**Hand-over after the visit: electric cylinder for rented motion seats**

The customer rents motion seats and small ride platforms to fairs, museums and exhibitions. They want an electric cylinder: a rod that pushes and pulls under servo control. Units run all day, travel by van every week and are fitted by whichever crew is on shift. We expect to build 500 a year. It is a middle-priced product: they compare quotes, but a failed seat costs them a day's takings.

**What it must do**
- Stroke 200 mm, 1,275 N continuous thrust, 500 mm/s.
- Each unit carries 1,200 N along the rod. The platform has its own guides for side loads.
- The rod must not turn: 0.5 degrees of twist each way at most.
- When power fails, the seat may settle onto its rests, slower than 100 mm/s. Nobody can get underneath.

**Room and mass**
- With the rod in, at most 550 mm long over everything, 120 mm wide and 220 mm high, leads not counted.
- At most 11 kg, so that one person can fit it.

**What it must fit**
- Rod: M16 x 1.5 stud, 32 mm long.
- Rear bracket: four M10 screws, 82 mm apart across and 45 mm up, around a 45 mm centring spigot 4 mm high, in line with the rod.
- Front flanges: four M8 screws on a 56.5 mm square, around a 52 mm bore.
- Their stock of magnetic cylinder switches, which slide into T-slots: 5 mm wide at the neck, 6.2 mm at the foot.
- 220 V servo drives in a separate cabinet.

**Surroundings**
- Indoors and in tents: dust, damp and spilled drinks, but no hosing down.
- Routine greasing with the unit in place.

**Our side**
We are a small machining firm. There is money for one costly dedicated tool at most, so no set of moulds or castings. Fitters assemble with hand tools.

# The design

**What the brief comes down to**

The hard case is 1,200 N carried all day at up to 500 mm/s, so the motor's continuous rating counts, not its peak. The worst working load on the structure is the motor's peak thrust, in either direction. Transport and changing crews call for covered moving parts and few loose adjustments.

**Getting the thrust and the speed**

1. **A 20 x 10 ball screw, driven 1:1 by a 750 W servo.** At 3,000 rpm a 10 mm lead gives 500 mm/s. Thrust is 2.39 N m x 2π x 0.85 / 0.010 m = 1,276 N continuous, and 7.1 N m gives 3,790 N peak. A 5 mm lead would need 6,000 rpm; a 20 mm lead would halve the thrust. A sliding screw at about 0.4 efficiency would give only some 600 N. The ball screw is rated 14 kN, eleven times the continuous thrust.

2. **The motor lies above the barrel.** In line, the 431 mm from the block's rear face to the stud's tip, plus 35 mm of shaft and 135 mm of motor, makes 601 mm, over the 550 allowed. Folded back, the unit is 477 mm long. The motor goes above because the room is higher than it is wide.

3. **A toothed belt joins the shafts.** Gears would need an idler or large wheels to span 97.5 mm, and lubrication. Two 28-tooth, 5 mm pitch pulleys and a 335 mm belt give that distance: (335 - 140) / 2. Belt pull is 2.39 / 0.0223 = 107 N continuous and 319 N peak, on a 15 mm belt.

**Tensioning the belt with one pair of hands**

4. **The motor slides in slots and its threads slide with it.** It can move 4 mm in to free the belt and 1.5 mm out to tighten it. Loose nuts would each have to be held from behind while the motor is drawn up, so one 5 mm steel nut plate takes all four M5 screws and is kept from turning by its pocket. Only the motor pulley has flanges, so the slack belt slides off the other one.

**Carrying thrust both ways**

5. **Two sealed 7202 bearings stand back to back in an aluminium block.** Pushing thrust goes into the block's solid shoulder. Pulling thrust goes into a steel retainer with six M4 screws: 3,790 / 6 = 632 N each, or 72 MPa on 8.78 mm². The rings stand 0.6 mm proud of the block, so the retainer clamps them and not the block. The bearing seals also part the barrel from the belt room.

6. **Thrust crosses the hollow belt housing in its side walls.** The 75 mm block is wider than the cover's 62 mm pocket, so a push goes straight into the pocket's side walls. A pull hangs on the block's four M6 plate screws: 3,790 / 4 = 948 N or 47 MPa each.

**Moving the rod without letting it turn**

7. **A hollow steel rod, 40 mm outside and 32 mm inside.** It has to swallow the 20 mm screw. The bore also takes an acetal bush that steadies the screw's free end and has holes for air. The rod is hard chromed against grit and runs in a PTFE-lined bush that needs no grease.

8. **A steel key in the barrel, an acetal shoe in the nut block.** A splined rod would need a special bush and be harder to wipe clean. At 7.1 N m the key sees 7.1 / 0.026 = 270 N, about 1.5 MPa on the shoe. Two plays of 0.1 mm allow 0.1 mm each way at 26 mm radius: 0.2 degrees, before any side play of the nut block in the barrel. Wear bands of one thickness would leave up to 0.15 mm of that over the bore's H11 tolerance: 0.25 mm in all, or 0.55 degrees. So they come in three, 1.55, 1.6 and 1.65 mm, and the pair that suits the measured bore leaves at most 0.1 mm. The shoe is a separate piece, so a worn one doesn't cost a new nut block.

**One barrel for bore, switches and key**

9. **A drawn 6063-T6 profile, 75 mm square and 320 mm long.** This takes the one costly tool. The die gives the 63 mm bore, eight switch slots, four screw holes and the flat for the key. A round tube with tie rods would need added switch rails and a key seat cut inside.

10. **The front screws are threaded inside.** The customer's M8 holes fall exactly where the cap's own screws must go. Each cap screw is therefore a sleeve with an M8 thread inside. A mounting screw at 25 N m pulls about 25 / (0.2 x 0.008) = 15.6 kN, or 500 MPa in the 6.3 mm neck. The torque in its thread, some 13 N m, twists the neck too: about 680 MPa in all, over the 640 of the class 8.8 drawn. The sleeves must go to class 10.9.

**Air, dirt, grease and the ends of travel**

11. **A sintered breather in the barrel's underside.** The rod moves 1,257 mm² x 500 mm/s, or 38 l/min. Without a vent the barrel would pump air past the wiper. O-rings close both barrel joints.

12. **One plug for greasing.** With the rod 100 mm out, the nut block's nipple lies behind it.

13. **A buffer at each end, 5 mm beyond the working stroke.** The drive finds home on the rear polyurethane buffer, slowly, so no switch is needed.

14. **No holding brake.** The seats have rests. After a power failure the drive must short the motor's phases to slow the descent, so it needs a dynamic brake.

**Making 500 a year**

- Bearing block, front cap, motor plate, belt cover: 6061-T6, milled and black anodised. On the block and cap, the spigot and bearing or bush seat are turned in one chucking to stay concentric.
- Barrel: sawn, faced, bored, tapped and clear anodised.
- Nut block: 6061-T6, turned, milled and hard anodised.
- Rod: C45 tube, turned, ground, honed and chromed. Rod end: C45, turned and zinc plated.
- Guide key: C45, sawn and ground to width.
- Nut plate: S355, laser cut and tapped.
- Cap screws, spacer, retainer and grease plug: turned steel.
- Key shoe, wear bands in three thicknesses, tip bush, lead clamps: machined acetal. Front buffer: die-cut nitrile. Rear buffer: turned polyurethane.
- Bought: servo with leads, ball screw, bearings, lock nut, pulleys, belt, front bush, seals, magnet strip, breather, nipple and standard fasteners.

**Assembly and service**

1. Fit bearings, retainer, rear buffer and O-ring to the block.
2. Build the nut block onto the ball nut without taking the nut off its screw. Measure the barrel's bore and pick the bands to suit. Add shoe, bands, magnet, tip bush, rod and rod end.
3. Pass the screw through the bearings; fit spacer and lock nut.
4. Screw key and breather into the barrel, slide it on and bolt it from the rear. Add the complete front cap.
5. Fit each pulley to its shaft. Join motor, nut plate and motor plate on the bench, then bolt the plate to the block.
6. Fit and tension the belt, then the cover. Grease at half stroke and fit the plug. Clamp the motor's leads to the cover's side.

The power and feedback leads leave the motor, arch over the housing's edge and run down its side to their plugs. Neither crosses a moving joint. Hanging free behind the housing, they would be in the way of a rear bracket and a crew could snag them; a torn motor lead can bare 220 V and cuts off the dynamic brake. So a clamp with one M4 screw holds both leads to the belt cover above the plugs, and a second one, 100 mm lower, holds the leads from the cabinet.

**Check against the brief**

- Stroke 200 mm: met, with 5 mm spare at each end.
- Thrust 1,275 N: 1,276 N calculated. There is no real margin, so the 0.85 efficiency is to be tested.
- Speed 500 mm/s: the motor gives it at 3,000 rpm; the ball nut's own speed limit is to be confirmed.
- Load 1,200 N: takes 2.25 of 2.39 N m, and holds down to an efficiency of 0.80, so the same test decides it. Ball screw, bearing and belt life are to be confirmed, and weekly van travel is to be tested.
- Twist: not yet shown. The key's plays give 0.1 mm each way and the matched wear bands at most 0.1 mm more: 0.2 mm in all at 26 mm radius is 0.44 degrees, without the making tolerances of key and shoe. Some 0.03 mm of wear on shoe or bands uses up the rest, so both plays of the key must be halved, which leaves 0.08 mm for tolerances and wear. Then the twist is to be tested on new and worn parts.
- Descent without power: to be tested; the estimate is 40 mm/s under 1,200 N. Whether the customer's drives have the dynamic brake is to be asked.
- Size: met, 477 x 109.5 x 195.5 mm with the lead clamps. The plugs, which go with the leads and are not counted, stand out 17 mm from the housing's side.
- Mass: 10.0 kg estimated, to be weighed.
- Rod, rear and front interfaces, 220 V supply: met, with an M16 x 1.5 stud 32 mm long; four M10 on 82 x 45 mm, recess 45 mm wide and 5 deep; four M8 on 56.5 mm (to be tightened fully only once the cap screws are class 10.9), nose 51.8 mm; 220 V motor. That the customer's drives read this encoder is to be confirmed.
- Switches: they fit (neck 5.2 mm, foot 6.5 mm); sensing through the wall is to be tested.
- Greasing in place: met, through the plug at half stroke.
- Dust, damp and spills: to be tested. The breather is open to the air, so I claim no sealing class. The nylon plugs are unsealed at 220 V, so sealed, locking connectors that grip their cables must replace them before release.
- Hand tools: to be tried, as the front bush and three dowels are press fits.
- Price: not costed.

**Weak spots**

- On the rear bracket, the cylinder must come off before the belt can be changed. Front mounting leaves the cover free, once the lead clamps are undone.
- Taking off the barrel, to renew the shoe or the wear bands, means taking off the belt housing first.
- The belt is tensioned by hand, with no jack screw.
- The lower lead clamp only helps if the crew screws it down over the cabinet's leads at every fitting. It grips leads of 7.5 and 7 mm, like the motor's own; that the customer's are the same is to be confirmed, and the grip is to be tested by pulling. Until the connectors grip their own cables, this stays open.
- It can't hold up a load without power and must not be hired out for that.

design.py (build123d, millimetres) builds the pieces and their assembly, and ends with product, the parts list, where each made piece names the folder of its shop programs. Its other words: bodies: what moves as one, the first standing still; joins: how the copies of a body hold; joints: a tree, each at 0 in the pose drawn; stops: copies that meet at the end of a range; couples: gears, screws, belts and cables; cables: drawn only; order: each copy with the way it comes from, and how far; show: about six seconds of the product at work; stands: false if it is held, hung or bolted down; mounted: what a wall, door or bench holds; in_place: wound, tied or threaded where it sits; carries: the load of its use; yearly: how many are made in a year; spec: the ratings, loads, sizes and flows of such a product; drives: what moves each axis; tools: tool points with their payload; unit: two parts of one bought reducer or screw. Part 1 of 2:

FILE: design.py
"""Folded-back servo electric cylinder, size 63: 200 mm stroke, 1,275 N, 500 mm/s.

A 750 W servo turns a 20 x 10 ball screw through a 1:1 toothed belt. The nut, keyed against
turning, pushes a hollow rod out of the barrel. Every piece is built along its own z, with y up.
"""
import math

from build123d import *


# ---------------------------------------------------------------- axes
AXIS_HEIGHT = 47  # screw and rod, above the housing's foot
CENTRES = 97.5  # screw to motor
STROKE = 200
SPARE = 5  # travel left before each buffer
LEAD = 10
LEAD_IN = 0.5  # chamfer on bores, pilots and shaft ends
SLIP = 0.04  # play of a pilot, off the shaft

# ---------------------------------------------------------------- screws, by thread size
PITCH = {4: 0.7, 5: 0.8, 6: 1, 8: 1.25, 10: 1.5}
TAP_DRILL = {4: 3.3, 5: 4.2, 6: 5, 8: 6.8, 10: 8.5}
CLEAR = {4: 4.5, 5: 5.5, 6: 6.6, 8: 9}
COUNTERBORE = {4: 8, 6: 11, 8: 14}
CAP_HEAD = {2.5: (4.5, 2), 3: (5.5, 2.5), 4: (7, 3), 5: (8.5, 4), 6: (10, 5), 8: (13, 6)}  # ISO 4762: head, key
LOW_HEAD, LOW_KEY = 4, 4  # DIN 7984 M6: height of the head, key
SUNK_HEAD, SUNK_KEY = 8.96, 2.5  # ISO 10642 M4
CHIP_ROOM = 4  # blind tapped holes are drilled this much deeper than their thread
DOWEL_D, DOWEL_L, DOWEL_SEAT = 5, 12, 6.5  # ISO 2338 m6
DOWEL_TIGHT, DOWEL_FREE = 4.98, 5.03  # reamers for the pressed and the sliding end
FINE, RELIEF_W, RELIEF_DROP = 1.5, 3, 2.2  # pitch of the rod's threads, and their reliefs

# ---------------------------------------------------------------- barrel
SQUARE = 75
BARREL_L = 320
BARREL_BORE = 63  # drawn to H11
TIE_SQUARE, TIE_SCREW, TIE_DEPTH = 56.5, 8, 22  # ISO 15552 size 63
LOBE_R = (SQUARE - TIE_SQUARE) / 2
FACE_HALF, FLUTE_AT, FLUTE_DEPTH = 20, 22, 5.5  # the flutes between faces and lobes
SLOT_AT, SLOT_MOUTH, SLOT_W, SLOT_LIP, SLOT_DEPTH = 15, 5.2, 6.5, 1.5, 5.5  # T-slots for cylinder switches, 5 wide to drop in and 6.2 to slide in
PROFILE_R = 0.5
KEY_LAND = 31  # flat in the bore that carries the key
SEAT_D, SEAT_DEPTH = 64, 7.5  # spigot seats
SEAT_LEAD = 1  # 30 degree lead-in for the O-ring
BORE_LEAD_D = 63.8  # where the 30 degree lead-in for the wear bands starts
KEY_SCREW, KEY_PITCH, KEY_SINK = 4, 64, 0.7
KEY_SCREWS, KEY_SCREW_L = 5, 12
KEY_W, KEY_H, KEY_L, KEY_PLAY, KEY_LEAD = 10, 8, 280, 0.1, 1
PLUG_THREAD, PLUG_PITCH = 10, 1
PLUG_L = (SQUARE - BARREL_BORE) / 2  # stays out of the bore even without its seal
PLUG_D, PLUG_HEAD, PLUG_KEY = 16, 3, 4
PLUG_SOCKET, PLUG_PILOT, PLUG_PILOT_DEPTH = 3, 4.1, 4
PLUG_SEAL_T, PLUG_SEAL_WEB, PLUG_SEAL_ID, PLUG_SEAL_LIP = 1.5, 12.6, 10.7, 0.2  # bonded seal M10
BREATHER_D, BREATHER_PITCH, BREATHER_DRILL = 16.662, 1.337, 15.5  # G3/8 in the underside, for the air that the rod displaces
BREATHER_L, BREATHER_AT, BREATHER_WALL, BREATHER_SLOT = 5.5, 19, 2, 1

# ---------------------------------------------------------------- spigots of block and cap
SPIGOT_D, SPIGOT_L = SEAT_D - SLIP, 7
ORING_ID, ORING_CORD = 60, 2
GLAND_AT, GLAND_W, GLAND_ROOT = 2.2, 2.65, 60.8

# ---------------------------------------------------------------- bearing block
BLOCK_L, CORNER_R = 32, 6
BLOCK_SCREW_L, TIE_SCREW_SINK = 40, 8.5
PILOT_D, PILOT_L = 50, 2.5  # into the motor plate
BEARING_ID, BEARING_OD, BEARING_W = 15, 35, 11  # 7202 B-2RS
BEARING_INNER, BEARING_OUTER, BALL_D, BALLS = 22, 28, 6, 10
LIP_SEAL_D, LIP_SEAL_T, LIP_SEAL_SINK = 31, 1.2, 0.3  # keep the bearings' grease in, and part the barrel from the belt room
SHOULDER_L, SHOULDER_BORE = 5, 29
RETAINER_AT = SHOULDER_L + 2 * BEARING_W
RETAINER_GAP = 0.6  # the outer rings stand proud, so that even a pair 0.5 narrow is clamped
RETAINER_FLOOR = RETAINER_AT - RETAINER_GAP
RETAINER_D, RETAINER_T, RETAINER_PLAY = 55, 6, 0.1
RETAINER_BOSS, RETAINER_L, RETAINER_BORE, RETAINER_RELIEF = 36, 11, 22, 1.5
HEAD_ROOM_D, HEAD_ROOM_L = 58, 2  # the ball nut's screw heads dip in here while the buffer is crushed
RETAINER_PCD, RETAINER_SCREW, RETAINER_SCREWS, RETAINER_SCREW_L, RETAINER_TAP = 44, 4, 6, 16, 12
SPACER_D, SPACER_BORE = 22, 15.1
LOCK_D, LOCK_T, LOCK_PITCH, LOCK_SET_AT, LOCK_SLOT = 25, 8, 1, 5, (2, 3)  # M15 x 1
BRASS_SET_D, BRASS_SET_L, BRASS_SET_KEY, BRASS_TIP_D, BRASS_TIP_L = 4, 5, 2, 1.9, 0.9

# ---------------------------------------------------------------- front cap
CAP_T, CAP_NOTCH_W, CAP_NOTCH_DEPTH = 15, 8.5, 7.2  # the notches uncover the whole of each switch slot
# The cap screws are sleeves with a thread inside, for a front flange, foot or trunnion: ISO 15552 size 63, M8 17 deep
SLEEVE_HEAD_D, SLEEVE_HEAD_H, SLEEVE_D, SLEEVE_L, SLEEVE_PLAY = 15, 6, 11, 20, 0.5
SLEEVE_STUD_L, SLEEVE_RELIEF_D, SLEEVE_RELIEF_W, SLEEVE_TAP = 16, 6.3, 2, 17
SLEEVE_KEY, SLEEVE_SOCKET, SLEEVE_PILOT, SLEEVE_PILOT_DEPTH = 8, 4.5, 8.2, 5
SLEEVE_HRC = 30  # class 8.8, like the mounting screws whose preload the sleeves carry
NOSE_D, NOSE_L = 51.8, 29  # pilot 52 d11 of size 63 electric cylinders, whose wiper is wider than the 45 of ISO 15552
BUSH_OD, BUSH_L, BUSH_LEAD, BUSH_JOINT = 44, 25, 1, 0.4  # wrapped bush to ISO 3547, lined with PTFE, in an H7 bore
LAND_D, LAND_L = 41, 2.5
WIPER_OD, WIPER_W, WIPER_LIP_D, WIPER_H = 48, 5, 44, 6.5  # wiper 40 x 48 x 5 / 6.5
BUFFER_SEAT, BUFFER_PLAY = 1, 0.2
FRONT_BUFFER = (56, 42, 5)  # outside, inside, thickness
REAR_BUFFER = (34, 24, 10)  # polyurethane, 90 Shore A; it gives 6 and takes some 30 J before metal meets

# ---------------------------------------------------------------- belt housing
HOUSING_W, HOUSING_H, HOUSING_EDGE = 100, 188, 0.5
PLATE_T, COVER_T = 12, 34
HOLE_SPAN, COVER_SCREW_PITCH = 82, 84
COVER_SCREW, COVER_SCREW_SINK, MOUNT_PITCH = 6, 9, 45
COVER_SCREW_L, MOUNT_THREAD, MOUNT_DEPTH = 35, 10, 20
RECESS_D, RECESS_DEPTH = 45, 5  # centres the bracket that the cylinder is bolted to
PLATE_SCREW, PLATE_SCREW_L, PLATE_SCREW_SINK, PLATE_SCREW_TAP = 6, 16, 6.5, 14
PLATE_SCREW_GRID, CLOCK_AT = (62, 26), 31
POCKET_W, POCKET_FROM, POCKET_TO, POCKET_DEPTH, POCKET_R = 62, -31, 131, 26, 12
BAY_W, BAY_H = 76, 62  # lightens the cover; narrower than the dowels, which stop it if it is upside down
SLACKEN, TIGHTEN = 4, 1.5  # the motor's travel in its slots
PASS_D, PILOT_PLAY, PILOT_SEAT = 52, 0.1, 3.5
REACH_W, REACH_DEPTH = 14, 2.5  # lets a key reach both pulleys' set screws with only the cover off
NUT_PLATE_W, NUT_PLATE_H, NUT_PLATE_T, NUT_PLATE_R, NUT_PLATE_GAP = 72, 74, 5, 4, 20  # takes the motor's screws and slides with them
NUT_POCKET_PLAY, NUT_POCKET_DEPTH = 0.4, 6
CLAMP_L, CLAMP_W, CLAMP_T, CLAMP_PITCH, CLAMP_PINCH = 32, 12, 9.5, 18, 0.6  # holds both leads to the cover's side
CLAMP_SCREW, CLAMP_SCREW_L, CLAMP_SINK, CLAMP_TAP = 4, 10, 4.5, 6
CLAMP_AT = (89, -11)  # above and below the plugs, from the screw's axis

# ---------------------------------------------------------------- belt drive, HTD 5M
BELT_PITCH, BELT_W, BELT_TEETH, BELT_BACK, BELT_LAND = 5, 15, 67, 1.17, 0.57
BELT_TOOTH = [(0.58, 1.94), (1.07, 1.6), (1.44, 0.97), (1.8, 0)]  # half a tooth: along, depth
PULLEY_TEETH, PULLEY_FACE, PULLEY_FLANGE_D, PULLEY_FLANGE_T = 28, 17, 48, 1.5
PULLEY_HUB_D, PULLEY_HUB_L, PULLEY_AT = 36, 8, 8
PULLEY_GROOVE = (3.25, 3.05, 2.16, 1.48)  # mouth, floor, depth, corner
PITCH_R = PULLEY_TEETH * BELT_PITCH / (2 * math.pi)
BELT_AT = PULLEY_AT + PULLEY_HUB_L + PULLEY_FLANGE_T + PULLEY_FACE / 2
SET_D, SET_L, SET_KEY = 5, 6, 2.5  # ISO 4026
SHAFT_KEY_L, SHAFT_KEY_AT = 25, 21.5
SHAFT_KEYS = {12: (4, 2.5, 1.8), 19: (6, 3.5, 2.8)}  # DIN 6885 by shaft: size, depth in shaft, in hub

# ---------------------------------------------------------------- ball screw 20 x 10, nut to DIN 69051
SCREW_D, SCREW_L = 20, 300
DRIVE_D, DRIVE_L = 12, 27.5
TIP_D, TIP_L, TIP_THREAD, TIP_THREAD_L = 12, 12, 8, 14
TIP_COLLAR_D, TIP_COLLAR_L = 16, 2  # keeps the tip bush off the end of the ball track
TIP_WASHER, TIP_NUT = (16, 8.4, 1.6), (13, 6.8, 9.2)  # ISO 7089 and ISO 7040 M8
BALL_NUT_D, BALL_NUT_L, BALL_NUT_FLANGE_D, BALL_NUT_FLANGE_T, BALL_NUT_FLATS = 36, 50, 58, 10, 44
BALL_NUT_PCD, BALL_NUT_ANGLES = 47, (0, 45, 135, 180, 225, 315)
BALL_NUT_SCREW, BALL_NUT_SCREW_L, BALL_NUT_TAP = 6, 20, 13
LUBE_D = 3  # through the nut's body into the ball track

# ---------------------------------------------------------------- nut block and rod
PISTON_D, PISTON_L = 62, 74
PISTON_SLOT_W, PISTON_SLOT_FLOOR = 12, 22.5  # clears the key, which only the shoe touches
SHOE_W, SHOE_L, SHOE_R, SHOE_FLOOR, SHOE_TOP, SHOE_AT, SHOE_PLAY = 18, 28, 2.5, 20.5, 29.5, 37, 0.1  # short, so that side loads go to the wear bands
BAND_ROOT, BAND_T, BAND_W, BAND_PLAY, BAND_AT, BAND_GAP = 59.8, 1.55, 10, 0.2, (4, 60), 12  # 1.55 thick for bores up to 63.06, 1.6 up to 63.16, 1.65 beyond
MAGNET_ROOT, MAGNET_T, MAGNET_W, MAGNET_AT = 55, 3, 5, 16
NIPPLE_THREAD, NIPPLE_L, NIPPLE_AF, NIPPLE_H = 6, 6.5, 7, 3  # funnel nipple DIN 3405 A
NIPPLE_SEAT_D, NIPPLE_SINK = 13, 3.5
GREASE_RING_D, GREASE_RING_W = 38, 3  # from the nipple to the nut's lube hole, whichever way round the nut is fitted
ROD_VENT_D, ROD_VENT_AT = 4, 52.5  # the hollow rod breathes here, and not through the ball nut
ROD_D, ROD_BORE, ROD_L, ROD_PLAY = 40, 32, 272, 0.08  # chrome takes 0.04 of the play, which leaves f7
ROD_THREAD, ROD_THREAD_L, ROD_PILOT_L = 38, 15, 4
END_THREAD, END_THREAD_L, END_SOCKET_L = 34, 16, 21
COLLAR_D, COLLAR_L, COLLAR_FLATS = 39, 10, 36
STUD_D, STUD_L = 16, 32  # M16 x 1.5 as ISO 15552 size 63
JAM_AF, JAM_T = 24, 8  # ISO 4035
TIP_BUSH_D, TIP_BUSH_BORE, TIP_BUSH_L, VENT_D, VENT_PCD, VENTS = 31.7, 12.1, 11.8, 4, 23, 4

# ---------------------------------------------------------------- servo motor, 80 mm frame
MOTOR_SQUARE, MOTOR_CORNER_R, MOTOR_FLANGE_T = 80, 8, 9
MOTOR_PILOT_D, MOTOR_PILOT_L, MOTOR_PCD, MOTOR_HOLE = 70, 3, 90, 6
MOTOR_SHAFT_D, MOTOR_SHAFT_L, MOTOR_SCREW, MOTOR_SCREW_L = 19, 35, 5, 20
MOTOR_BODY, MOTOR_SIDE_FLAT, MOTOR_BEVEL = 74, 25, 4
FRAME_SCOOP, END_SCOOP, MOTOR_EDGE_R = (37, 14), (36, 10.5), 1  # corner scoops: centre, radius
LUG_GRID, LUG_D, LUG_L = (63, 41), 7, 4  # bosses of the motor's through bolts
FRAME_END, SHIELD_END, MOTOR_L = 105, 111, 135  # behind the mounting face
CAP_WALL, CAP_ROOM = 2, 62
OUTLET_W, OUTLET_L, OUTLET_H = 30, 16, 8
OUTLET_SCREW, OUTLET_SCREW_L, OUTLET_SCREW_SPAN, OUTLET_COLLAR_D, OUTLET_COLLAR_L = 2.5, 5, 26, 10, 7
FEEDBACK_EXIT, FEEDBACK_RISE = (0, MOTOR_BODY / 2 + 5, OUTLET_L - 2 - MOTOR_L), 45
BOX_W, BOX_L, BOX_H, BOX_DRAFT, BOX_SLOPE_L, BOX_LOW = 38, 38, 14, 2, 13, 6
BOX_SCREW, BOX_SCREW_AT, BOX_SCREW_SPAN, BOX_NOTCH, BOX_EAR = 3, 90, 28, 8, 6
LEAD_D, LEAD_HEIGHT, GROMMET_D, GROMMET_L = 7.5, 6, 11, 3
BOX_WALL, WAY_D = 1.5, 10
STATOR_D, STATOR_BORE, STATOR_AT, STATOR_L, STATOR_SLOTS = 68, 40, 29, 54, 12
COIL_ROOT, COIL_TOP, COIL_W, END_TURNS = 44, 61, (6.5, 11), 9
ROTOR_D, ROTOR_CORE, ROTOR_POLES = 39, 33, 8
FRONT_BEARING, REAR_BEARING, SHAFT_SEAL = (20, 42, 12), (15, 32, 9), (20, 32, 5)
FRONT_BEARING_AT, REAR_BEARING_AT, STUB_D = 4, 97, 8
DISC_D, DISC_AT, BOARD_D, BOARD_AT, BOARD_T, POST_SPAN = 32, 118, 50, 121, 1.6, 42
SOCKET_AT, SOCKET_SIZE, CORE_D, WIRE_D = 18, (12, 5, 6), 2, 1.2
FEEDBACK_PLUG, POWER_PLUG, CONTACT_PITCH = (3, 16, 8, 20), (2, 12, 12, 28), 4.2  # ways a row, width, back, length

# ---------------------------------------------------------------- stations, ahead of the housing's front face
CAP_AT = BLOCK_L + BARREL_L
BARREL_MIDDLE = BLOCK_L + BARREL_L / 2
REAR_BUFFER_AT = RETAINER_AT + RETAINER_L - BUFFER_SEAT
PISTON_AT = REAR_BUFFER_AT + REAR_BUFFER[2] + SPARE + BALL_NUT_FLANGE_T
GREASE_AT = BARREL_MIDDLE - PISTON_AT - STROKE / 2  # in the nut block: the nipple lies behind the plug at half stroke
ROD_SEAT = PISTON_L - ROD_PILOT_L - ROD_THREAD_L
ROD_AT = PISTON_AT + ROD_SEAT
ROD_END_AT = ROD_AT + ROD_L
TIP_AT = RETAINER_AT + SCREW_L + TIP_COLLAR_L
SLEEVE_SINK = SLEEVE_HEAD_H + SLEEVE_PLAY  # in the cap
SLEEVE_SEAT = SLEEVE_L + SLEEVE_SINK - CAP_T + 1  # in the barrel
SLEEVE_SEAT_TAP = SLEEVE_SEAT + SLEEVE_STUD_L + 2
BUSH_AT = BUFFER_SEAT - SPIGOT_L  # in the cap
WIPER_AT = BUSH_AT + BUSH_L + LAND_L  # in the cap
HOUSING_MIDDLE = HOUSING_H / 2 - AXIS_HEIGHT
BAY_AT = HOUSING_MIDDLE + COVER_SCREW_PITCH / 2
SLOT_TRAVEL, SLOT_MIDDLE = SLACKEN + TIGHTEN, CENTRES + (TIGHTEN - SLACKEN) / 2
NUT_POCKET_W, NUT_POCKET_L, NUT_POCKET_R = NUT_PLATE_W + NUT_POCKET_PLAY, NUT_PLATE_H + SLOT_TRAVEL + NUT_POCKET_PLAY, NUT_PLATE_R + NUT_POCKET_PLAY / 2


def grid(width, height, middle=0):
    return [(i * width / 2, middle + j * height / 2) for i, j in ((1, 1), (-1, 1), (-1, -1), (1, -1))]


def circle(pcd, angles):
    return [(pcd / 2 * math.cos(math.radians(a)), pcd / 2 * math.sin(math.radians(a))) for a in angles]


def evenly(count, first=0):
    return [first + 360 * k / count for k in range(count)]


# ---------------------------------------------------------------- hole patterns, about the screw's axis
TIE_HOLES = grid(TIE_SQUARE, TIE_SQUARE)
PLATE_HOLES = grid(*PLATE_SCREW_GRID)
MOUNT_HOLES = grid(HOLE_SPAN, MOUNT_PITCH)
COVER_HOLES = [(side * HOLE_SPAN / 2, HOUSING_MIDDLE + side * k * COVER_SCREW_PITCH) for side in (1, -1) for k in (-1, 0, 1)]
COVER_DOWELS = [(-HOLE_SPAN / 2, 0), (HOLE_SPAN / 2, 0)]
CLOCK_DOWEL = (0, CLOCK_AT)
RETAINER_HOLES = circle(RETAINER_PCD, evenly(RETAINER_SCREWS))
BALL_NUT_HOLES = circle(BALL_NUT_PCD, BALL_NUT_ANGLES)
VENT_HOLES = circle(VENT_PCD, evenly(VENTS))
MOTOR_HOLES = circle(MOTOR_PCD, evenly(4, 45))
MOTOR_SLOTS = [(x, y + SLOT_MIDDLE) for x, y in MOTOR_HOLES]
KEY_HOLES = [(k - (KEY_SCREWS - 1) / 2) * KEY_PITCH for k in range(KEY_SCREWS)]  # from the barrel's middle

UP = (Align.CENTER, Align.CENTER, Align.MIN)
DOWN = (Align.CENTER, Align.CENTER, Align.MAX)


# ================================================================ features
def half_section(points):
    """The sketch of a turned shape, through points (diameter, z)."""
    with BuildSketch(Plane.XZ) as section:
        Polygon(*[(d / 2, z) for d, z in points], align=None)
    return section.sketch


def to_axis(points):
    """The sketch between a profile and the axis."""
    return half_section([(0, points[0][1]), *points, (0, points[-1][1])])


def drilled(d, depth):
    """Blind holes down from the current locations, with the drill's point."""
    Cylinder(d / 2, depth, align=DOWN, mode=Mode.SUBTRACT)
    with Locations((0, 0, -depth)):
        Cone(0, d / 2, 0.3 * d, align=DOWN, mode=Mode.SUBTRACT)


def tapped(d, depth):
    drilled(TAP_DRILL[d], depth + CHIP_ROOM)
    Cylinder(d / 2, depth, align=DOWN, mode=Mode.SUBTRACT)


def dowel_seat(d):
    drilled(DOWEL_D - 0.2, DOWEL_SEAT + 1)
    Cylinder(d / 2, DOWEL_SEAT, align=DOWN, mode=Mode.SUBTRACT)


def hexagon(across, z=0):
    with BuildSketch(Plane.XY.offset(z)) as sketch:
        RegularPolygon(across / 2, 6, major_radius=False)
    return sketch.sketch


def on_top(places, z):
    return Locations(*[(x, y, z) for x, y in places])


def from_below(places, z):
    return Locations(*[Location((x, y, z), (180, 0, 0)) for x, y in places])


def radial(r, z, angle=0):
    """A place at radius r, whose z points outward."""
    return Rot(0, 0, angle) * Location((r, 0, z), (0, 90, 0))


def spigot(shoulder, way):
    """The profile of a barrel spigot with its O-ring groove, from the shoulder out."""
    steps = [(SPIGOT_D, 0), (SPIGOT_D, GLAND_AT), (GLAND_ROOT, GLAND_AT), (GLAND_ROOT, GLAND_AT + GLAND_W), (SPIGOT_D, GLAND_AT + GLAND_W),
             (SPIGOT_D, SPIGOT_L - LEAD_IN), (SPIGOT_D - 2 * LEAD_IN, SPIGOT_L)]
    return [(d, shoulder + way * z) for d, z in steps]


def plain(d, z0, z1, edge=LEAD_IN):
    """The profile of a plain diameter, chamfered at both ends; a negative edge gives a bore."""
    return [(d - 2 * edge, z0), (d, z0 + abs(edge)), (d, z1 - abs(edge)), (d - 2 * edge, z1)]


def sleeve(outside, inside):
    with BuildPart() as part:
        revolve(to_axis(outside), Axis.Z)
        revolve(to_axis(inside), Axis.Z, mode=Mode.SUBTRACT)
    return part.part


def washer(outside, inside, thickness):
    with BuildPart() as part:
        with BuildSketch():
            Circle(outside / 2)
            Circle(inside / 2, mode=Mode.SUBTRACT)
        extrude(amount=thickness)
    return part.part


# ================================================================ turned profiles, (diameter, z)
BLOCK_END = BLOCK_L + SPIGOT_L
BLOCK_INSIDE = [(SHOULDER_BORE, -PILOT_L), (SHOULDER_BORE, SHOULDER_L), (BEARING_OD, SHOULDER_L), (BEARING_OD, RETAINER_FLOOR - LEAD_IN),
                (BEARING_OD + 2 * LEAD_IN, RETAINER_FLOOR), (RETAINER_D, RETAINER_FLOOR), (RETAINER_D, BLOCK_END - HEAD_ROOM_L - LEAD_IN),
                (RETAINER_D + 2 * LEAD_IN, BLOCK_END - HEAD_ROOM_L), (HEAD_ROOM_D, BLOCK_END - HEAD_ROOM_L), (HEAD_ROOM_D, BLOCK_END)]
CAP_INSIDE = [(FRONT_BUFFER[0] + BUFFER_PLAY, -SPIGOT_L), (FRONT_BUFFER[0] + BUFFER_PLAY, BUSH_AT), (BUSH_OD + 2 * LEAD_IN, BUSH_AT), (BUSH_OD, BUSH_AT + LEAD_IN),
              (BUSH_OD, BUSH_AT + BUSH_L), (LAND_D, BUSH_AT + BUSH_L), (LAND_D, WIPER_AT), (WIPER_OD, WIPER_AT), (WIPER_OD, WIPER_AT + WIPER_W),
              (WIPER_LIP_D, WIPER_AT + WIPER_W), (WIPER_LIP_D, NOSE_L - LEAD_IN), (WIPER_LIP_D + 2 * LEAD_IN, NOSE_L)]
RETAINER_OUTSIDE = [*plain(RETAINER_D - RETAINER_PLAY, 0, RETAINER_T), (RETAINER_BOSS, RETAINER_T), (RETAINER_BOSS, RETAINER_L)]
RETAINER_INSIDE = [(SHOULDER_BORE, 0), (SHOULDER_BORE, RETAINER_RELIEF), (RETAINER_BORE, RETAINER_RELIEF), (RETAINER_BORE, RETAINER_L - BUFFER_SEAT),
                   (REAR_BUFFER[0] + BUFFER_PLAY, RETAINER_L - BUFFER_SEAT), (REAR_BUFFER[0] + BUFFER_PLAY, RETAINER_L)]
SPACER_OUTSIDE, SPACER_INSIDE = plain(SPACER_D, 0, SHOULDER_L, 0.3), plain(SPACER_BORE, 0, SHOULDER_L, -0.3)
TIP_BUSH_OUTSIDE, TIP_BUSH_INSIDE = plain(TIP_BUSH_D, 0, TIP_BUSH_L, 1), plain(TIP_BUSH_BORE, 0, TIP_BUSH_L, -0.3)
PISTON_OUTSIDE = plain(PISTON_D, 0, PISTON_L)
GREASE_RING = (GREASE_RING_D, GREASE_AT - GREASE_RING_W / 2, GREASE_AT + GREASE_RING_W / 2)  # root, from, to
PISTON_INSIDE = [(BALL_NUT_D + 2 * LEAD_IN, 0), (BALL_NUT_D, LEAD_IN), (BALL_NUT_D, BALL_NUT_L), (ROD_THREAD + 0.4, BALL_NUT_L), (ROD_THREAD + 0.4, ROD_SEAT),
                 (ROD_THREAD, ROD_SEAT), (ROD_THREAD, PISTON_L - ROD_PILOT_L), (ROD_D, PISTON_L - ROD_PILOT_L), (ROD_D, PISTON_L - LEAD_IN), (ROD_D + 2 * LEAD_IN, PISTON_L)]
PISTON_GROOVES = [*[(BAND_ROOT, z, z + BAND_W) for z in BAND_AT], (MAGNET_ROOT, MAGNET_AT, MAGNET_AT + MAGNET_W)]  # root, from, to
SHOE_FLANK = [(d / 2, z) for d, z in plain(KEY_W, -SHOE_L / 2, SHOE_L / 2, -LEAD_IN)]  # (x, z), with a lead-in for the key
ROD_OUTSIDE = [(ROD_THREAD - 2, 0), (ROD_THREAD, 1), (ROD_THREAD, ROD_THREAD_L - RELIEF_W), (ROD_THREAD - RELIEF_DROP, ROD_THREAD_L - RELIEF_W), (ROD_THREAD - RELIEF_DROP, ROD_THREAD_L),
               (ROD_D - ROD_PLAY, ROD_THREAD_L), (ROD_D - ROD_PLAY, ROD_L - 2), (ROD_D - ROD_PLAY - 1.4, ROD_L)]
ROD_INSIDE = [(ROD_BORE + 2 * LEAD_IN, 0), (ROD_BORE, LEAD_IN), (ROD_BORE, ROD_L - END_SOCKET_L), (END_THREAD + 0.4, ROD_L - END_SOCKET_L), (END_THREAD + 0.4, ROD_L - END_SOCKET_L + RELIEF_W),
              (END_THREAD, ROD_L - END_SOCKET_L + RELIEF_W), (END_THREAD, ROD_L)]
END_OUTSIDE = [(END_THREAD - 2, -END_THREAD_L), (END_THREAD, 1 - END_THREAD_L), (END_THREAD, -RELIEF_W), (END_THREAD - RELIEF_DROP, -RELIEF_W), (END_THREAD - RELIEF_DROP, 0),
               *plain(COLLAR_D, 0, COLLAR_L), (STUD_D - RELIEF_DROP, COLLAR_L), (STUD_D - RELIEF_DROP, COLLAR_L + RELIEF_W), (STUD_D, COLLAR_L + RELIEF_W),
               (STUD_D, COLLAR_L + STUD_L - 1), (STUD_D - 2, COLLAR_L + STUD_L)]
PLUG_RELIEF = PLUG_THREAD - 1.5 * PLUG_PITCH
PLUG_OUTSIDE = [(PLUG_THREAD - 1.4, -PLUG_L), (PLUG_THREAD, 0.7 - PLUG_L), (PLUG_THREAD, -PLUG_SEAL_T), (PLUG_RELIEF, -PLUG_SEAL_T), (PLUG_RELIEF, 0), (PLUG_D, 0),
                (PLUG_D, PLUG_HEAD - LEAD_IN), (PLUG_D - 2 * LEAD_IN, PLUG_HEAD)]
SLEEVE_TIP, SLEEVE_NECK = -SLEEVE_L - SLEEVE_STUD_L, -SLEEVE_L - SLEEVE_RELIEF_W
SLEEVE_OUTSIDE = [(TIE_SCREW - 2, SLEEVE_TIP), (TIE_SCREW, SLEEVE_TIP + 1), (TIE_SCREW, SLEEVE_NECK), (SLEEVE_RELIEF_D, SLEEVE_NECK), (SLEEVE_RELIEF_D, -SLEEVE_L),
                  *plain(SLEEVE_D, -SLEEVE_L, 0)[:2], (SLEEVE_D, 0), (SLEEVE_HEAD_D, 0), *plain(SLEEVE_HEAD_D, 0, SLEEVE_HEAD_H)[2:]]


# ================================================================ made pieces
def barrel_section():
    half = SQUARE / 2
    with BuildSketch() as face:
        Polygon((-FLUTE_AT, 0), (FLUTE_AT, 0), (FLUTE_AT, half - FLUTE_DEPTH), (FACE_HALF, half), (-FACE_HALF, half), (-FLUTE_AT, half - FLUTE_DEPTH), align=None)
        with Locations((-SLOT_AT, half), (SLOT_AT, half)):
            Rectangle(SLOT_MOUTH, 2 * SLOT_DEPTH, mode=Mode.SUBTRACT)
            with Locations((0, -(SLOT_LIP + SLOT_DEPTH) / 2)):
                Rectangle(SLOT_W, SLOT_DEPTH - SLOT_LIP, mode=Mode.SUBTRACT)
    with BuildSketch() as section:
        with PolarLocations(0, 4):
            add(face.sketch)
        with Locations(*TIE_HOLES):
            Circle(LOBE_R)
        Rectangle(TIE_SQUARE, TIE_SQUARE)
        fillet([v for v in section.vertices() if max(abs(v.X), abs(v.Y)) > half - 0.01 and min(abs(v.X), abs(v.Y)) < FLUTE_AT or abs(max(abs(v.X), abs(v.Y)) - half + SLOT_DEPTH) < 0.01 and min(abs(v.X), abs(v.Y)) < FACE_HALF], PROFILE_R)
        Circle(BARREL_BORE / 2, mode=Mode.SUBTRACT)
        with Locations((0, KEY_LAND + 0.5)):
            Rectangle(KEY_W + 2, 1)
        with Locations(*TIE_HOLES):
            Circle(TAP_DRILL[TIE_SCREW] / 2, mode=Mode.SUBTRACT)
    return section.sketch


def make_barrel():
    flare = 2 * SEAT_LEAD * math.tan(math.radians(30))
    with BuildPart() as barrel:
        extrude(barrel_section(), BARREL_L)
        for end, way in ((0, 1), (BARREL_L, -1)):
            revolve(to_axis([(SEAT_D + flare, end), (SEAT_D, end + way * SEAT_LEAD), (SEAT_D, end + way * SEAT_DEPTH)]), Axis.Z, mode=Mode.SUBTRACT)
            with on_top(TIE_HOLES, end):
                Cylinder(TIE_SCREW / 2, 2 * TIE_DEPTH, mode=Mode.SUBTRACT)
        with on_top(TIE_HOLES, BARREL_L):  # the cap screws' sleeves reach in here
            CounterBoreHole(TIE_SCREW / 2, (SLEEVE_D + SLEEVE_PLAY) / 2, SLEEVE_SEAT, depth=SLEEVE_SEAT_TAP)
        revolve(to_axis([(BORE_LEAD_D, SEAT_DEPTH), (BORE_LEAD_D - 2 * flare, SEAT_DEPTH + 2 * SEAT_LEAD)]), Axis.Z, mode=Mode.SUBTRACT)
        with Locations(*[radial(SQUARE / 2, BARREL_L / 2 + z, 90) for z in KEY_HOLES]):
            CounterSinkHole(CLEAR[KEY_SCREW] / 2, SUNK_HEAD / 2 + KEY_SINK, depth=10, counter_sink_angle=90)
        with Locations(radial(SQUARE / 2, BARREL_L / 2)):
            Hole(PLUG_THREAD / 2, 10)
        with Locations(radial(SQUARE / 2, BREATHER_AT, -90)):
            Hole(BREATHER_D / 2, 10)
    return barrel.part


def make_guide_key():
    with BuildPart() as key:
        Box(KEY_W - KEY_PLAY, KEY_H, KEY_L)
        chamfer(key.edges().filter_by(Axis.Y), KEY_LEAD)
        with Locations(*[radial(KEY_H / 2, z, 90) for z in KEY_HOLES]):
            Hole(KEY_SCREW / 2)
    return key.part


def make_grease_plug():
    with BuildPart() as plug:
        revolve(to_axis(PLUG_OUTSIDE), Axis.Z)
        with Locations((0, 0, PLUG_HEAD)):
            drilled(PLUG_PILOT, PLUG_PILOT_DEPTH)
        extrude(hexagon(PLUG_KEY, PLUG_HEAD), -PLUG_SOCKET, mode=Mode.SUBTRACT)
    return plug.part


def make_bearing_block():
    with BuildPart() as block:
        with BuildSketch():
            RectangleRounded(SQUARE, SQUARE, CORNER_R)
        extrude(amount=BLOCK_L)
        revolve(to_axis(spigot(BLOCK_L, 1)), Axis.Z)
        revolve(to_axis([(PILOT_D - SLIP - 2 * LEAD_IN, -PILOT_L), (PILOT_D - SLIP, LEAD_IN - PILOT_L), (PILOT_D - SLIP, 0)]), Axis.Z)
        revolve(to_axis(BLOCK_INSIDE), Axis.Z, mode=Mode.SUBTRACT)
        with from_below(TIE_HOLES, 0):
            CounterBoreHole(CLEAR[TIE_SCREW] / 2, COUNTERBORE[TIE_SCREW] / 2, TIE_SCREW_SINK)
        with from_below(PLATE_HOLES, 0):
            tapped(PLATE_SCREW, PLATE_SCREW_TAP)
        with from_below([CLOCK_DOWEL], 0):
            dowel_seat(DOWEL_TIGHT)
        with on_top(RETAINER_HOLES, RETAINER_FLOOR):
            tapped(RETAINER_SCREW, RETAINER_TAP)
    return block.part


def make_retainer():
    with BuildPart() as retainer:
        revolve(to_axis(RETAINER_OUTSIDE), Axis.Z)
        revolve(to_axis(RETAINER_INSIDE), Axis.Z, mode=Mode.SUBTRACT)
        with on_top(RETAINER_HOLES, RETAINER_T):
            Hole(CLEAR[RETAINER_SCREW] / 2)
    return retainer.part


def make_spacer():
    return sleeve(SPACER_OUTSIDE, SPACER_INSIDE)


def make_front_cap():
    with BuildPart() as cap:
        with BuildSketch():
            RectangleRounded(SQUARE, SQUARE, LOBE_R)
            with PolarLocations(SQUARE / 2, 4):
                with Locations((0, -SLOT_AT), (0, SLOT_AT)):
                    SlotOverall(2 * CAP_NOTCH_DEPTH, CAP_NOTCH_W, mode=Mode.SUBTRACT)
        extrude(amount=CAP_T)
        revolve(to_axis([(NOSE_D, CAP_T), (NOSE_D, NOSE_L - LEAD_IN), (NOSE_D - 2 * LEAD_IN, NOSE_L)]), Axis.Z)
        revolve(to_axis(spigot(0, -1)), Axis.Z)
        revolve(to_axis(CAP_INSIDE), Axis.Z, mode=Mode.SUBTRACT)
        with on_top(TIE_HOLES, CAP_T):
            CounterBoreHole((SLEEVE_D + SLEEVE_PLAY) / 2, (SLEEVE_HEAD_D + SLEEVE_PLAY) / 2, SLEEVE_SINK)
    return cap.part


def make_cap_screw():
    """z = 0 is the underside of the head."""
    with BuildPart() as screw:
        revolve(to_axis(SLEEVE_OUTSIDE), Axis.Z)
        with Locations((0, 0, SLEEVE_HEAD_H)):
            tapped(TIE_SCREW, SLEEVE_TAP)
            drilled(SLEEVE_PILOT, SLEEVE_PILOT_DEPTH)
        extrude(hexagon(SLEEVE_KEY, SLEEVE_HEAD_H), -SLEEVE_SOCKET, mode=Mode.SUBTRACT)
    return screw.part


def make_front_buffer():
    return washer(*FRONT_BUFFER)


def make_rear_buffer():
    return washer(*REAR_BUFFER)


def housing_outline():
    with BuildSketch() as outline:
        with Locations((0, HOUSING_MIDDLE)):
            Rectangle(HOUSING_W, HOUSING_H)
        chamfer(outline.vertices(), HOUSING_EDGE)
    return outline.sketch


def make_motor_plate():
    with BuildPart() as plate:
        extrude(housing_outline(), PLATE_T)
        chamfer(plate.faces().sort_by(Axis.Z)[0].edges(), HOUSING_EDGE)
        revolve(to_axis(plain(PILOT_D, 0, PLATE_T, -LEAD_IN)), Axis.Z, mode=Mode.SUBTRACT)
        with BuildSketch():  # the motor's pilot slides here to tension the belt
            with Locations((0, SLOT_MIDDLE)):
                SlotCenterToCenter(SLOT_TRAVEL, MOTOR_PILOT_D + PILOT_PLAY, rotation=90)
        extrude(amount=PILOT_SEAT, mode=Mode.SUBTRACT)
        chamfer(max(plate.faces().sort_by(Axis.Z)[0].inner_wires(), key=lambda wire: wire.length).edges(), LEAD_IN)
        with BuildSketch():
            with Locations((0, SLOT_MIDDLE)):
                SlotCenterToCenter(SLOT_TRAVEL, PASS_D, rotation=90)
            with Locations(*MOTOR_SLOTS):
                SlotCenterToCenter(SLOT_TRAVEL, CLEAR[MOTOR_SCREW], rotation=90)
        extrude(amount=PLATE_T, mode=Mode.SUBTRACT)
        with BuildSketch(Plane.XY.offset(PLATE_T)):
            with Locations((0, SLOT_MIDDLE)):
                RectangleRounded(NUT_POCKET_W, NUT_POCKET_L, NUT_POCKET_R)
        extrude(amount=-NUT_POCKET_DEPTH, mode=Mode.SUBTRACT)
        with Locations((0, CENTRES / 2, PLATE_T)):
            Box(REACH_W, CENTRES, REACH_DEPTH, align=DOWN, mode=Mode.SUBTRACT)
        with on_top(PLATE_HOLES, PLATE_T):
            CounterBoreHole(CLEAR[PLATE_SCREW] / 2, COUNTERBORE[PLATE_SCREW] / 2, PLATE_SCREW_SINK)
        with on_top(COVER_HOLES, PLATE_T):
            Hole(COVER_SCREW / 2)
        with on_top([CLOCK_DOWEL], PLATE_T):
            Hole(DOWEL_FREE / 2)
        with on_top(COVER_DOWELS, PLATE_T):
            dowel_seat(DOWEL_TIGHT)
    return plate.part


def make_nut_plate():
    """About the motor's axis; open below, where the key reaches the pulley's set screws."""
    with BuildPart() as plate:
        with BuildSketch():
            RectangleRounded(NUT_PLATE_W, NUT_PLATE_H, NUT_PLATE_R)
            Circle(PASS_D / 2, mode=Mode.SUBTRACT)
            Rectangle(NUT_PLATE_GAP, NUT_PLATE_H, align=(Align.CENTER, Align.MAX), mode=Mode.SUBTRACT)
        extrude(amount=NUT_PLATE_T)
        with on_top(MOTOR_HOLES, NUT_PLATE_T):
            Hole(MOTOR_SCREW / 2)
    return plate.part


def make_belt_cover():
    with BuildPart() as cover:
        extrude(housing_outline(), COVER_T)
        chamfer(cover.faces().sort_by(Axis.Z)[-1].edges(), HOUSING_EDGE)
        with BuildSketch():
            with Locations((0, (POCKET_FROM + POCKET_TO) / 2)):
                RectangleRounded(POCKET_W, POCKET_TO - POCKET_FROM, POCKET_R)
            with Locations((0, BAY_AT)):
                RectangleRounded(BAY_W, BAY_H, POCKET_R)
        extrude(amount=POCKET_DEPTH, mode=Mode.SUBTRACT)
        revolve(to_axis([(RECESS_D, COVER_T - RECESS_DEPTH), (RECESS_D, COVER_T - LEAD_IN), (RECESS_D + 2 * LEAD_IN, COVER_T)]), Axis.Z, mode=Mode.SUBTRACT)
        with on_top(COVER_HOLES, COVER_T):
            CounterBoreHole(CLEAR[COVER_SCREW] / 2, COUNTERBORE[COVER_SCREW] / 2, COVER_SCREW_SINK)
        with on_top(MOUNT_HOLES, COVER_T):
            tapped(MOUNT_THREAD, MOUNT_DEPTH)
        with from_below(COVER_DOWELS, 0):
            dowel_seat(DOWEL_FREE)
        with Locations(*[Pos(0, y) * radial(HOUSING_W / 2, COVER_T / 2) for y in CLAMP_AT]):
            tapped(CLAMP_SCREW, CLAMP_TAP)
    return cover.part


def make_lead_clamp():
    """z = 0 lies on the belt cover's side; the power lead runs at +x, the feedback lead at -x."""
    with BuildPart() as clamp:
        Box(CLAMP_L, CLAMP_W, CLAMP_T, align=UP)
        chamfer(clamp.edges().filter_by(Axis.Z), 1)
        for x, d in ((CLAMP_PITCH / 2, LEAD_D), (-CLAMP_PITCH / 2, LEAD_D - 0.5)):
            with Locations((x, 0, 0)):
                Box(LEAD_D + 0.5, CLAMP_W, d - CLAMP_PINCH, align=UP, mode=Mode.SUBTRACT)
        with on_top([(0, 0)], CLAMP_T):
            CounterBoreHole(CLEAR[CLAMP_SCREW] / 2, COUNTERBORE[CLAMP_SCREW] / 2, CLAMP_SINK)
    return clamp.part


def make_nut_block():
    with BuildPart() as block:
        revolve(to_axis(PISTON_OUTSIDE), Axis.Z)
        revolve(to_axis(PISTON_INSIDE), Axis.Z, mode=Mode.SUBTRACT)
        for root, z0, z1 in PISTON_GROOVES:
            revolve(half_section([(root, z0), (PISTON_D + 2, z0), (PISTON_D + 2, z1), (root, z1)]), Axis.Z, mode=Mode.SUBTRACT)
        with Locations((0, PISTON_SLOT_FLOOR, 0)):
            Box(PISTON_SLOT_W, PISTON_D / 2, PISTON_L, align=(Align.CENTER, Align.MIN, Align.MIN), mode=Mode.SUBTRACT)
        with BuildSketch(Plane.XZ.offset(-SHOE_FLOOR)):
            with Locations((0, SHOE_AT)):
                RectangleRounded(SHOE_W, SHOE_L, SHOE_R)
        extrude(amount=-PISTON_D / 2, mode=Mode.SUBTRACT)
        revolve(to_axis([(GREASE_RING_D, z) for z in GREASE_RING[1:]]), Axis.Z, mode=Mode.SUBTRACT)
        with Locations(radial(PISTON_D / 2, GREASE_AT)):
            CounterBoreHole(NIPPLE_THREAD / 2, NIPPLE_SEAT_D / 2, NIPPLE_SINK, depth=PISTON_D / 4)
        with Locations(radial(PISTON_D / 2, ROD_VENT_AT, 180)):
            Hole(ROD_VENT_D / 2, PISTON_D / 4)
        with from_below(BALL_NUT_HOLES, 0):
            tapped(BALL_NUT_SCREW, BALL_NUT_TAP)
    return block.part


def make_key_shoe():
    """Stands on y = 0, with its middle at z = 0."""
    with BuildPart() as shoe:
        with BuildSketch(Plane.XZ):
            RectangleRounded(SHOE_W - SHOE_PLAY, SHOE_L - SHOE_PLAY, SHOE_R)
        extrude(amount=SHOE_FLOOR - SHOE_TOP)
        with BuildSketch(Plane.XZ.offset(SHOE_FLOOR - PISTON_SLOT_FLOOR)):
            Polygon(*SHOE_FLANK, *[(-x, -z) for x, z in SHOE_FLANK], align=None)
        extrude(amount=SHOE_FLOOR - SHOE_TOP, mode=Mode.SUBTRACT)
    return shoe.part


def open_ring(inside, thickness, width):
    """A ring that is open at the top, where the guide key passes."""
    with BuildPart() as ring:
        with BuildSketch():
            Circle(inside / 2 + thickness)
            Circle(inside / 2, mode=Mode.SUBTRACT)
            Rectangle(BAND_GAP, inside, align=(Align.CENTER, Align.MIN), mode=Mode.SUBTRACT)
        extrude(amount=width)
    return ring.part


def make_wear_band():
    return open_ring(BAND_ROOT, BAND_T, BAND_W - BAND_PLAY)


def make_rod():
    return sleeve(ROD_OUTSIDE, ROD_INSIDE)


def make_rod_end():
    with BuildPart() as end:
        revolve(to_axis(END_OUTSIDE), Axis.Z)
        with Locations((0, COLLAR_FLATS / 2 + 2, 0), (0, -COLLAR_FLATS / 2 - 2, 0)):
            Box(COLLAR_D, 4, COLLAR_L, align=UP, mode=Mode.SUBTRACT)
    return end.part


def make_tip_bush():
    with BuildPart() as bush:
        add(sleeve(TIP_BUSH_OUTSIDE, TIP_BUSH_INSIDE))
        with on_top(VENT_HOLES, TIP_BUSH_L):  # let the air in the rod pass
            Hole(VENT_D / 2)
    return bush.part


# ================================================================ bought: ball screw, bearings, belt drive
def key_seat(shaft, z):
    size, depth, _ = SHAFT_KEYS[shaft]
    with BuildSketch(Plane(radial(shaft / 2 - depth, z))) as seat:
        SlotOverall(SHAFT_KEY_L, size)
    return seat.sketch


def make_ball_screw():
    """z = 0 is the shoulder at the bearings."""
    seat = -RETAINER_AT - PULLEY_AT
    lock = -RETAINER_AT + 2
    tip = TIP_AT - RETAINER_AT
    with BuildPart() as screw:
        revolve(to_axis([(DRIVE_D - 1, seat - DRIVE_L), (DRIVE_D, seat - DRIVE_L + LEAD_IN), (DRIVE_D, seat), (BEARING_ID - 1, seat), (BEARING_ID, seat + LEAD_IN),
                         (BEARING_ID, lock - 1.5), (BEARING_ID - 1.4, lock - 1.5), (BEARING_ID - 1.4, lock), (BEARING_ID, lock), (BEARING_ID, 0), *plain(SCREW_D, 0, SCREW_L),
                         (TIP_COLLAR_D, SCREW_L), (TIP_COLLAR_D, tip), (TIP_D, tip), *plain(TIP_D, tip, tip + TIP_L, 0.3)[2:],
                         (TIP_THREAD, tip + TIP_L), *plain(TIP_THREAD, tip + TIP_L, tip + TIP_L + TIP_THREAD_L)[2:]]), Axis.Z)
        extrude(key_seat(DRIVE_D, -RETAINER_AT - SHAFT_KEY_AT), DRIVE_D / 2, mode=Mode.SUBTRACT)
    return screw.part


def make_ball_nut():
    """z = 0 is the face of the flange that seats on the nut block."""
    with BuildPart() as nut:
        with BuildSketch():
            Circle(BALL_NUT_FLANGE_D / 2)
            Rectangle(BALL_NUT_FLANGE_D, BALL_NUT_FLATS, mode=Mode.INTERSECT)
            with Locations(*BALL_NUT_HOLES):
                Circle(CLEAR[BALL_NUT_SCREW] / 2, mode=Mode.SUBTRACT)
        extrude(amount=-BALL_NUT_FLANGE_T)
        revolve(to_axis([(BALL_NUT_D - SLIP, 0), *plain(BALL_NUT_D - SLIP, 0, BALL_NUT_L)[2:]]), Axis.Z)
        Hole(SCREW_D / 2)
        with Locations(radial(BALL_NUT_D / 2, GREASE_AT)):
            Hole(LUBE_D / 2, BALL_NUT_D / 2)
    return nut.part


def make_bearing_outer():
    middle, race, seat = (BEARING_ID + BEARING_OD) / 2, BALL_D + 0.04, LIP_SEAL_SINK + LIP_SEAL_T
    with BuildPart() as ring:
        revolve(half_section([(BEARING_OUTER, seat), (LIP_SEAL_D, seat), (LIP_SEAL_D, 0), *plain(BEARING_OD, 0, BEARING_W, 0.3), (LIP_SEAL_D, BEARING_W), (LIP_SEAL_D, BEARING_W - seat),
                              (middle + race, BEARING_W - seat), (middle + race, BEARING_W / 2), (BEARING_OUTER, BEARING_W / 2)]), Axis.Z)
        with BuildSketch(Plane.XZ):
            with Locations((middle / 2, BEARING_W / 2)):
                Circle(race / 2)
        revolve(axis=Axis.Z, mode=Mode.SUBTRACT)
    return ring.part


def make_bearing_inner():
    """The inner ring, with balls and cage."""
    middle = (BEARING_ID + BEARING_OD) / 2
    with BuildPart() as ring:
        add(sleeve(plain(BEARING_INNER, 0, BEARING_W, 0.3), plain(BEARING_ID, 0, BEARING_W, -0.3)))
        with Locations((0, 0, BEARING_W / 2)):
            with PolarLocations(middle / 2, BALLS):
                Sphere(BALL_D / 2)
        with Locations((0, 0, BEARING_W / 2 - 1)):
            add(washer(middle + 1, middle - 1, 2))
    return ring.part


def make_bearing_seal():
    """z = 0 is its outer face; the lip runs on the inner ring."""
    with BuildPart() as seal:
        revolve(half_section([(LIP_SEAL_D, 0), (LIP_SEAL_D, LIP_SEAL_T), (BEARING_INNER + 2, LIP_SEAL_T), (BEARING_INNER, LIP_SEAL_T / 2), (BEARING_INNER, LIP_SEAL_T / 4), (BEARING_INNER + 2, 0)]), Axis.Z)
    return seal.part


def make_front_bush():
    nose = BUSH_OD - 2 * BUSH_LEAD * math.tan(math.radians(20))
    with BuildPart() as bush:
        add(sleeve([(nose, 0), (BUSH_OD, BUSH_LEAD), (BUSH_OD, BUSH_L - BUSH_LEAD), (nose, BUSH_L)], plain(ROD_D, 0, BUSH_L, -0.4)))
        Box(BUSH_OD, BUSH_JOINT, BUSH_L, align=(Align.MIN, Align.CENTER, Align.MIN), mode=Mode.SUBTRACT)
    return bush.part


def make_lock_nut():
    with BuildPart() as nut:
        add(sleeve(plain(LOCK_D, 0, LOCK_T), [(BEARING_ID, 0), (BEARING_ID, LOCK_T)]))
        with PolarLocations(LOCK_D / 2, 4, start_angle=45):
            Box(2 * LOCK_SLOT[0], LOCK_SLOT[1], LOCK_T, align=UP, mode=Mode.SUBTRACT)
        with Locations(*[radial(LOCK_D / 2, LOCK_SET_AT, a) for a in (0, 180)]):
            Hole(BRASS_SET_D / 2, LOCK_D / 3)
    return nut.part


def make_brass_tip_screw():
    with BuildPart() as screw:
        revolve(to_axis([(BRASS_TIP_D, 0), (BRASS_TIP_D, BRASS_TIP_L), *plain(BRASS_SET_D, BRASS_TIP_L, BRASS_SET_L, 0.4)]), Axis.Z)
        extrude(hexagon(BRASS_SET_KEY, BRASS_SET_L), -1.5, mode=Mode.SUBTRACT)
    return screw.part

def pulley(bore, flanged):
    """z = 0 is the end of the hub; the keyway lies at +x."""
    mouth, floor, depth, corner = PULLEY_GROOVE
    size, _, keyway = SHAFT_KEYS[bore]
    length = PULLEY_HUB_L + PULLEY_FACE + 2 * PULLEY_FLANGE_T
    with BuildSketch() as groove:
        Polygon((0.3, mouth / 2), (-depth, floor / 2), (-depth, -floor / 2), (0.3, -mouth / 2), align=None)
        fillet(groove.vertices().sort_by(Axis.X)[:2], corner)
    with BuildPart() as wheel:
        Cylinder(PULLEY_HUB_D / 2, PULLEY_HUB_L, align=UP)
        with BuildSketch(Plane.XY.offset(PULLEY_HUB_L)):
            Circle(PITCH_R - BELT_LAND)
            with PolarLocations(PITCH_R - BELT_LAND, PULLEY_TEETH):
                add(groove.sketch, mode=Mode.SUBTRACT)
        extrude(amount=length - PULLEY_HUB_L)
        if flanged:
            with Locations((0, 0, PULLEY_HUB_L), (0, 0, length - PULLEY_FLANGE_T)):
                Cylinder(PULLEY_FLANGE_D / 2, PULLEY_FLANGE_T, align=UP)
        revolve(to_axis(plain(bore, 0, length, -0.3)), Axis.Z, mode=Mode.SUBTRACT)
        Box(bore / 2 + keyway, size, 2 * PULLEY_FACE, align=(Align.MIN, Align.CENTER, Align.MIN), mode=Mode.SUBTRACT)
        with Locations(*[radial(0, PULLEY_HUB_L / 2, a) for a in (0, 90)]):
            Cylinder(SET_D / 2, PULLEY_HUB_D, align=UP, mode=Mode.SUBTRACT)
    return wheel.part


def make_screw_pulley():
    """Without flanges, so that the slackened belt slides on and off."""
    return pulley(DRIVE_D, flanged=False)


def make_motor_pulley():
    return pulley(MOTOR_SHAFT_D, flanged=True)


def along_belt(s, h):
    """The point s along the belt, from where it leaves the screw pulley at +x, and h outside the pitch line."""
    half = BELT_TEETH * BELT_PITCH / 2
    lap, s = divmod(s % (2 * half), half)
    turn = max(s - CENTRES, 0) / PITCH_R
    x, y = (PITCH_R + h) * math.cos(turn), min(s, CENTRES) + (PITCH_R + h) * math.sin(turn)
    return (-x, CENTRES - y) if lap else (x, y)


def make_belt():
    tooth = [(-u, depth) for u, depth in BELT_TOOTH[::-1]] + BELT_TOOTH
    with BuildPart() as belt:
        with BuildSketch():
            with Locations((0, CENTRES / 2)):
                SlotCenterToCenter(CENTRES, 2 * (PITCH_R + BELT_BACK), rotation=90)
            Polygon(*[along_belt(k * BELT_PITCH + u, -BELT_LAND - depth) for k in range(BELT_TEETH) for u, depth in tooth], align=None, mode=Mode.SUBTRACT)
        extrude(amount=BELT_W / 2, both=True)
    return belt.part


def make_parallel_key(shaft):
    size = SHAFT_KEYS[shaft][0]
    with BuildPart() as key:
        with BuildSketch():
            SlotOverall(SHAFT_KEY_L, size)
        extrude(amount=size)
        chamfer(key.edges().filter_by(Plane.XY), 0.2)
    return key.part


# ================================================================ bought: servo motor; z = 0 is its mounting face
def motor_outline(z, scoop_at, scoop_r):
    half = MOTOR_BODY / 2
    side = [(half, MOTOR_SIDE_FLAT / 2), (half - MOTOR_BEVEL, half)]
    right = [(x, -y) for x, y in side[::-1]] + side
    with BuildSketch(Plane.XY.offset(z)) as outline:
        Polygon(*right, *[(-x, -y) for x, y in right], align=None)
        with GridLocations(2 * scoop_at, 2 * scoop_at, 2, 2):  # ways for the mounting screws
            Circle(scoop_r, mode=Mode.SUBTRACT)
        fillet(outline.vertices(), MOTOR_EDGE_R)
    return outline.sketch


def make_motor_flange():
    with BuildPart() as flange:
        with BuildSketch():
            RectangleRounded(MOTOR_SQUARE, MOTOR_SQUARE, MOTOR_CORNER_R)
            with Locations(*MOTOR_HOLES):
                Circle(MOTOR_HOLE / 2, mode=Mode.SUBTRACT)
        extrude(amount=-MOTOR_FLANGE_T)
        hub, seat = -FRONT_BEARING_AT - FRONT_BEARING[2], MOTOR_PILOT_L - SHAFT_SEAL[2]
        revolve(to_axis([(FRONT_BEARING[1] + 8, hub), (FRONT_BEARING[1] + 8, -MOTOR_FLANGE_T - 3), (STATOR_D, -MOTOR_FLANGE_T - 3), (STATOR_D, 0),
                         (MOTOR_PILOT_D, 0), *plain(MOTOR_PILOT_D, 0, MOTOR_PILOT_L)[2:]]), Axis.Z)
        revolve(to_axis([(FRONT_BEARING[1], hub), (FRONT_BEARING[1], -FRONT_BEARING_AT), (SHAFT_SEAL[1] - 4, -FRONT_BEARING_AT), (SHAFT_SEAL[1] - 4, seat),
                         (SHAFT_SEAL[1], seat), (SHAFT_SEAL[1], MOTOR_PILOT_L)]), Axis.Z, mode=Mode.SUBTRACT)
    return flange.part


def make_motor_frame():
    with BuildPart() as frame:
        extrude(motor_outline(-FRAME_END, *FRAME_SCOOP), FRAME_END - MOTOR_FLANGE_T)
        Hole(STATOR_D / 2)
        with Locations(radial(MOTOR_BODY / 2, -BOX_SCREW_AT, 90)):
            Hole(WAY_D / 2, 6)
            with Locations((0, -BOX_SCREW_SPAN / 2), (0, BOX_SCREW_SPAN / 2)):
                Hole(BOX_SCREW / 2, 4.5)
    return frame.part


def make_motor_shield():
    with BuildPart() as shield:
        extrude(motor_outline(-SHIELD_END, *END_SCOOP), SHIELD_END - FRAME_END)
        with on_top(grid(*LUG_GRID), -SHIELD_END):
            Cylinder(LUG_D / 2, LUG_L, align=DOWN)
        revolve(to_axis([(STATOR_D, -FRAME_END), (STATOR_D, 3 - FRAME_END), (REAR_BEARING[1] + 8, 3 - FRAME_END), (REAR_BEARING[1] + 8, -REAR_BEARING_AT)]), Axis.Z)
        seat = -REAR_BEARING_AT - REAR_BEARING[2]
        revolve(to_axis([(REAR_BEARING[0] + 1, -SHIELD_END), (REAR_BEARING[0] + 1, seat), (REAR_BEARING[1], seat), (REAR_BEARING[1], -REAR_BEARING_AT)]), Axis.Z, mode=Mode.SUBTRACT)
        with on_top([(-POST_SPAN / 2, 0), (POST_SPAN / 2, 0)], -SHIELD_END):  # posts of the encoder board
            Cylinder(2.5, BOARD_AT - SHIELD_END, align=DOWN)
    return shield.part


OUTLET_SCREWS = [radial(MOTOR_BODY / 2 + OUTLET_H - OUTLET_SCREW, 1 - MOTOR_L + OUTLET_L / 2, 90) * Pos(0, side * OUTLET_SCREW_SPAN / 2) for side in (-1, 1)]
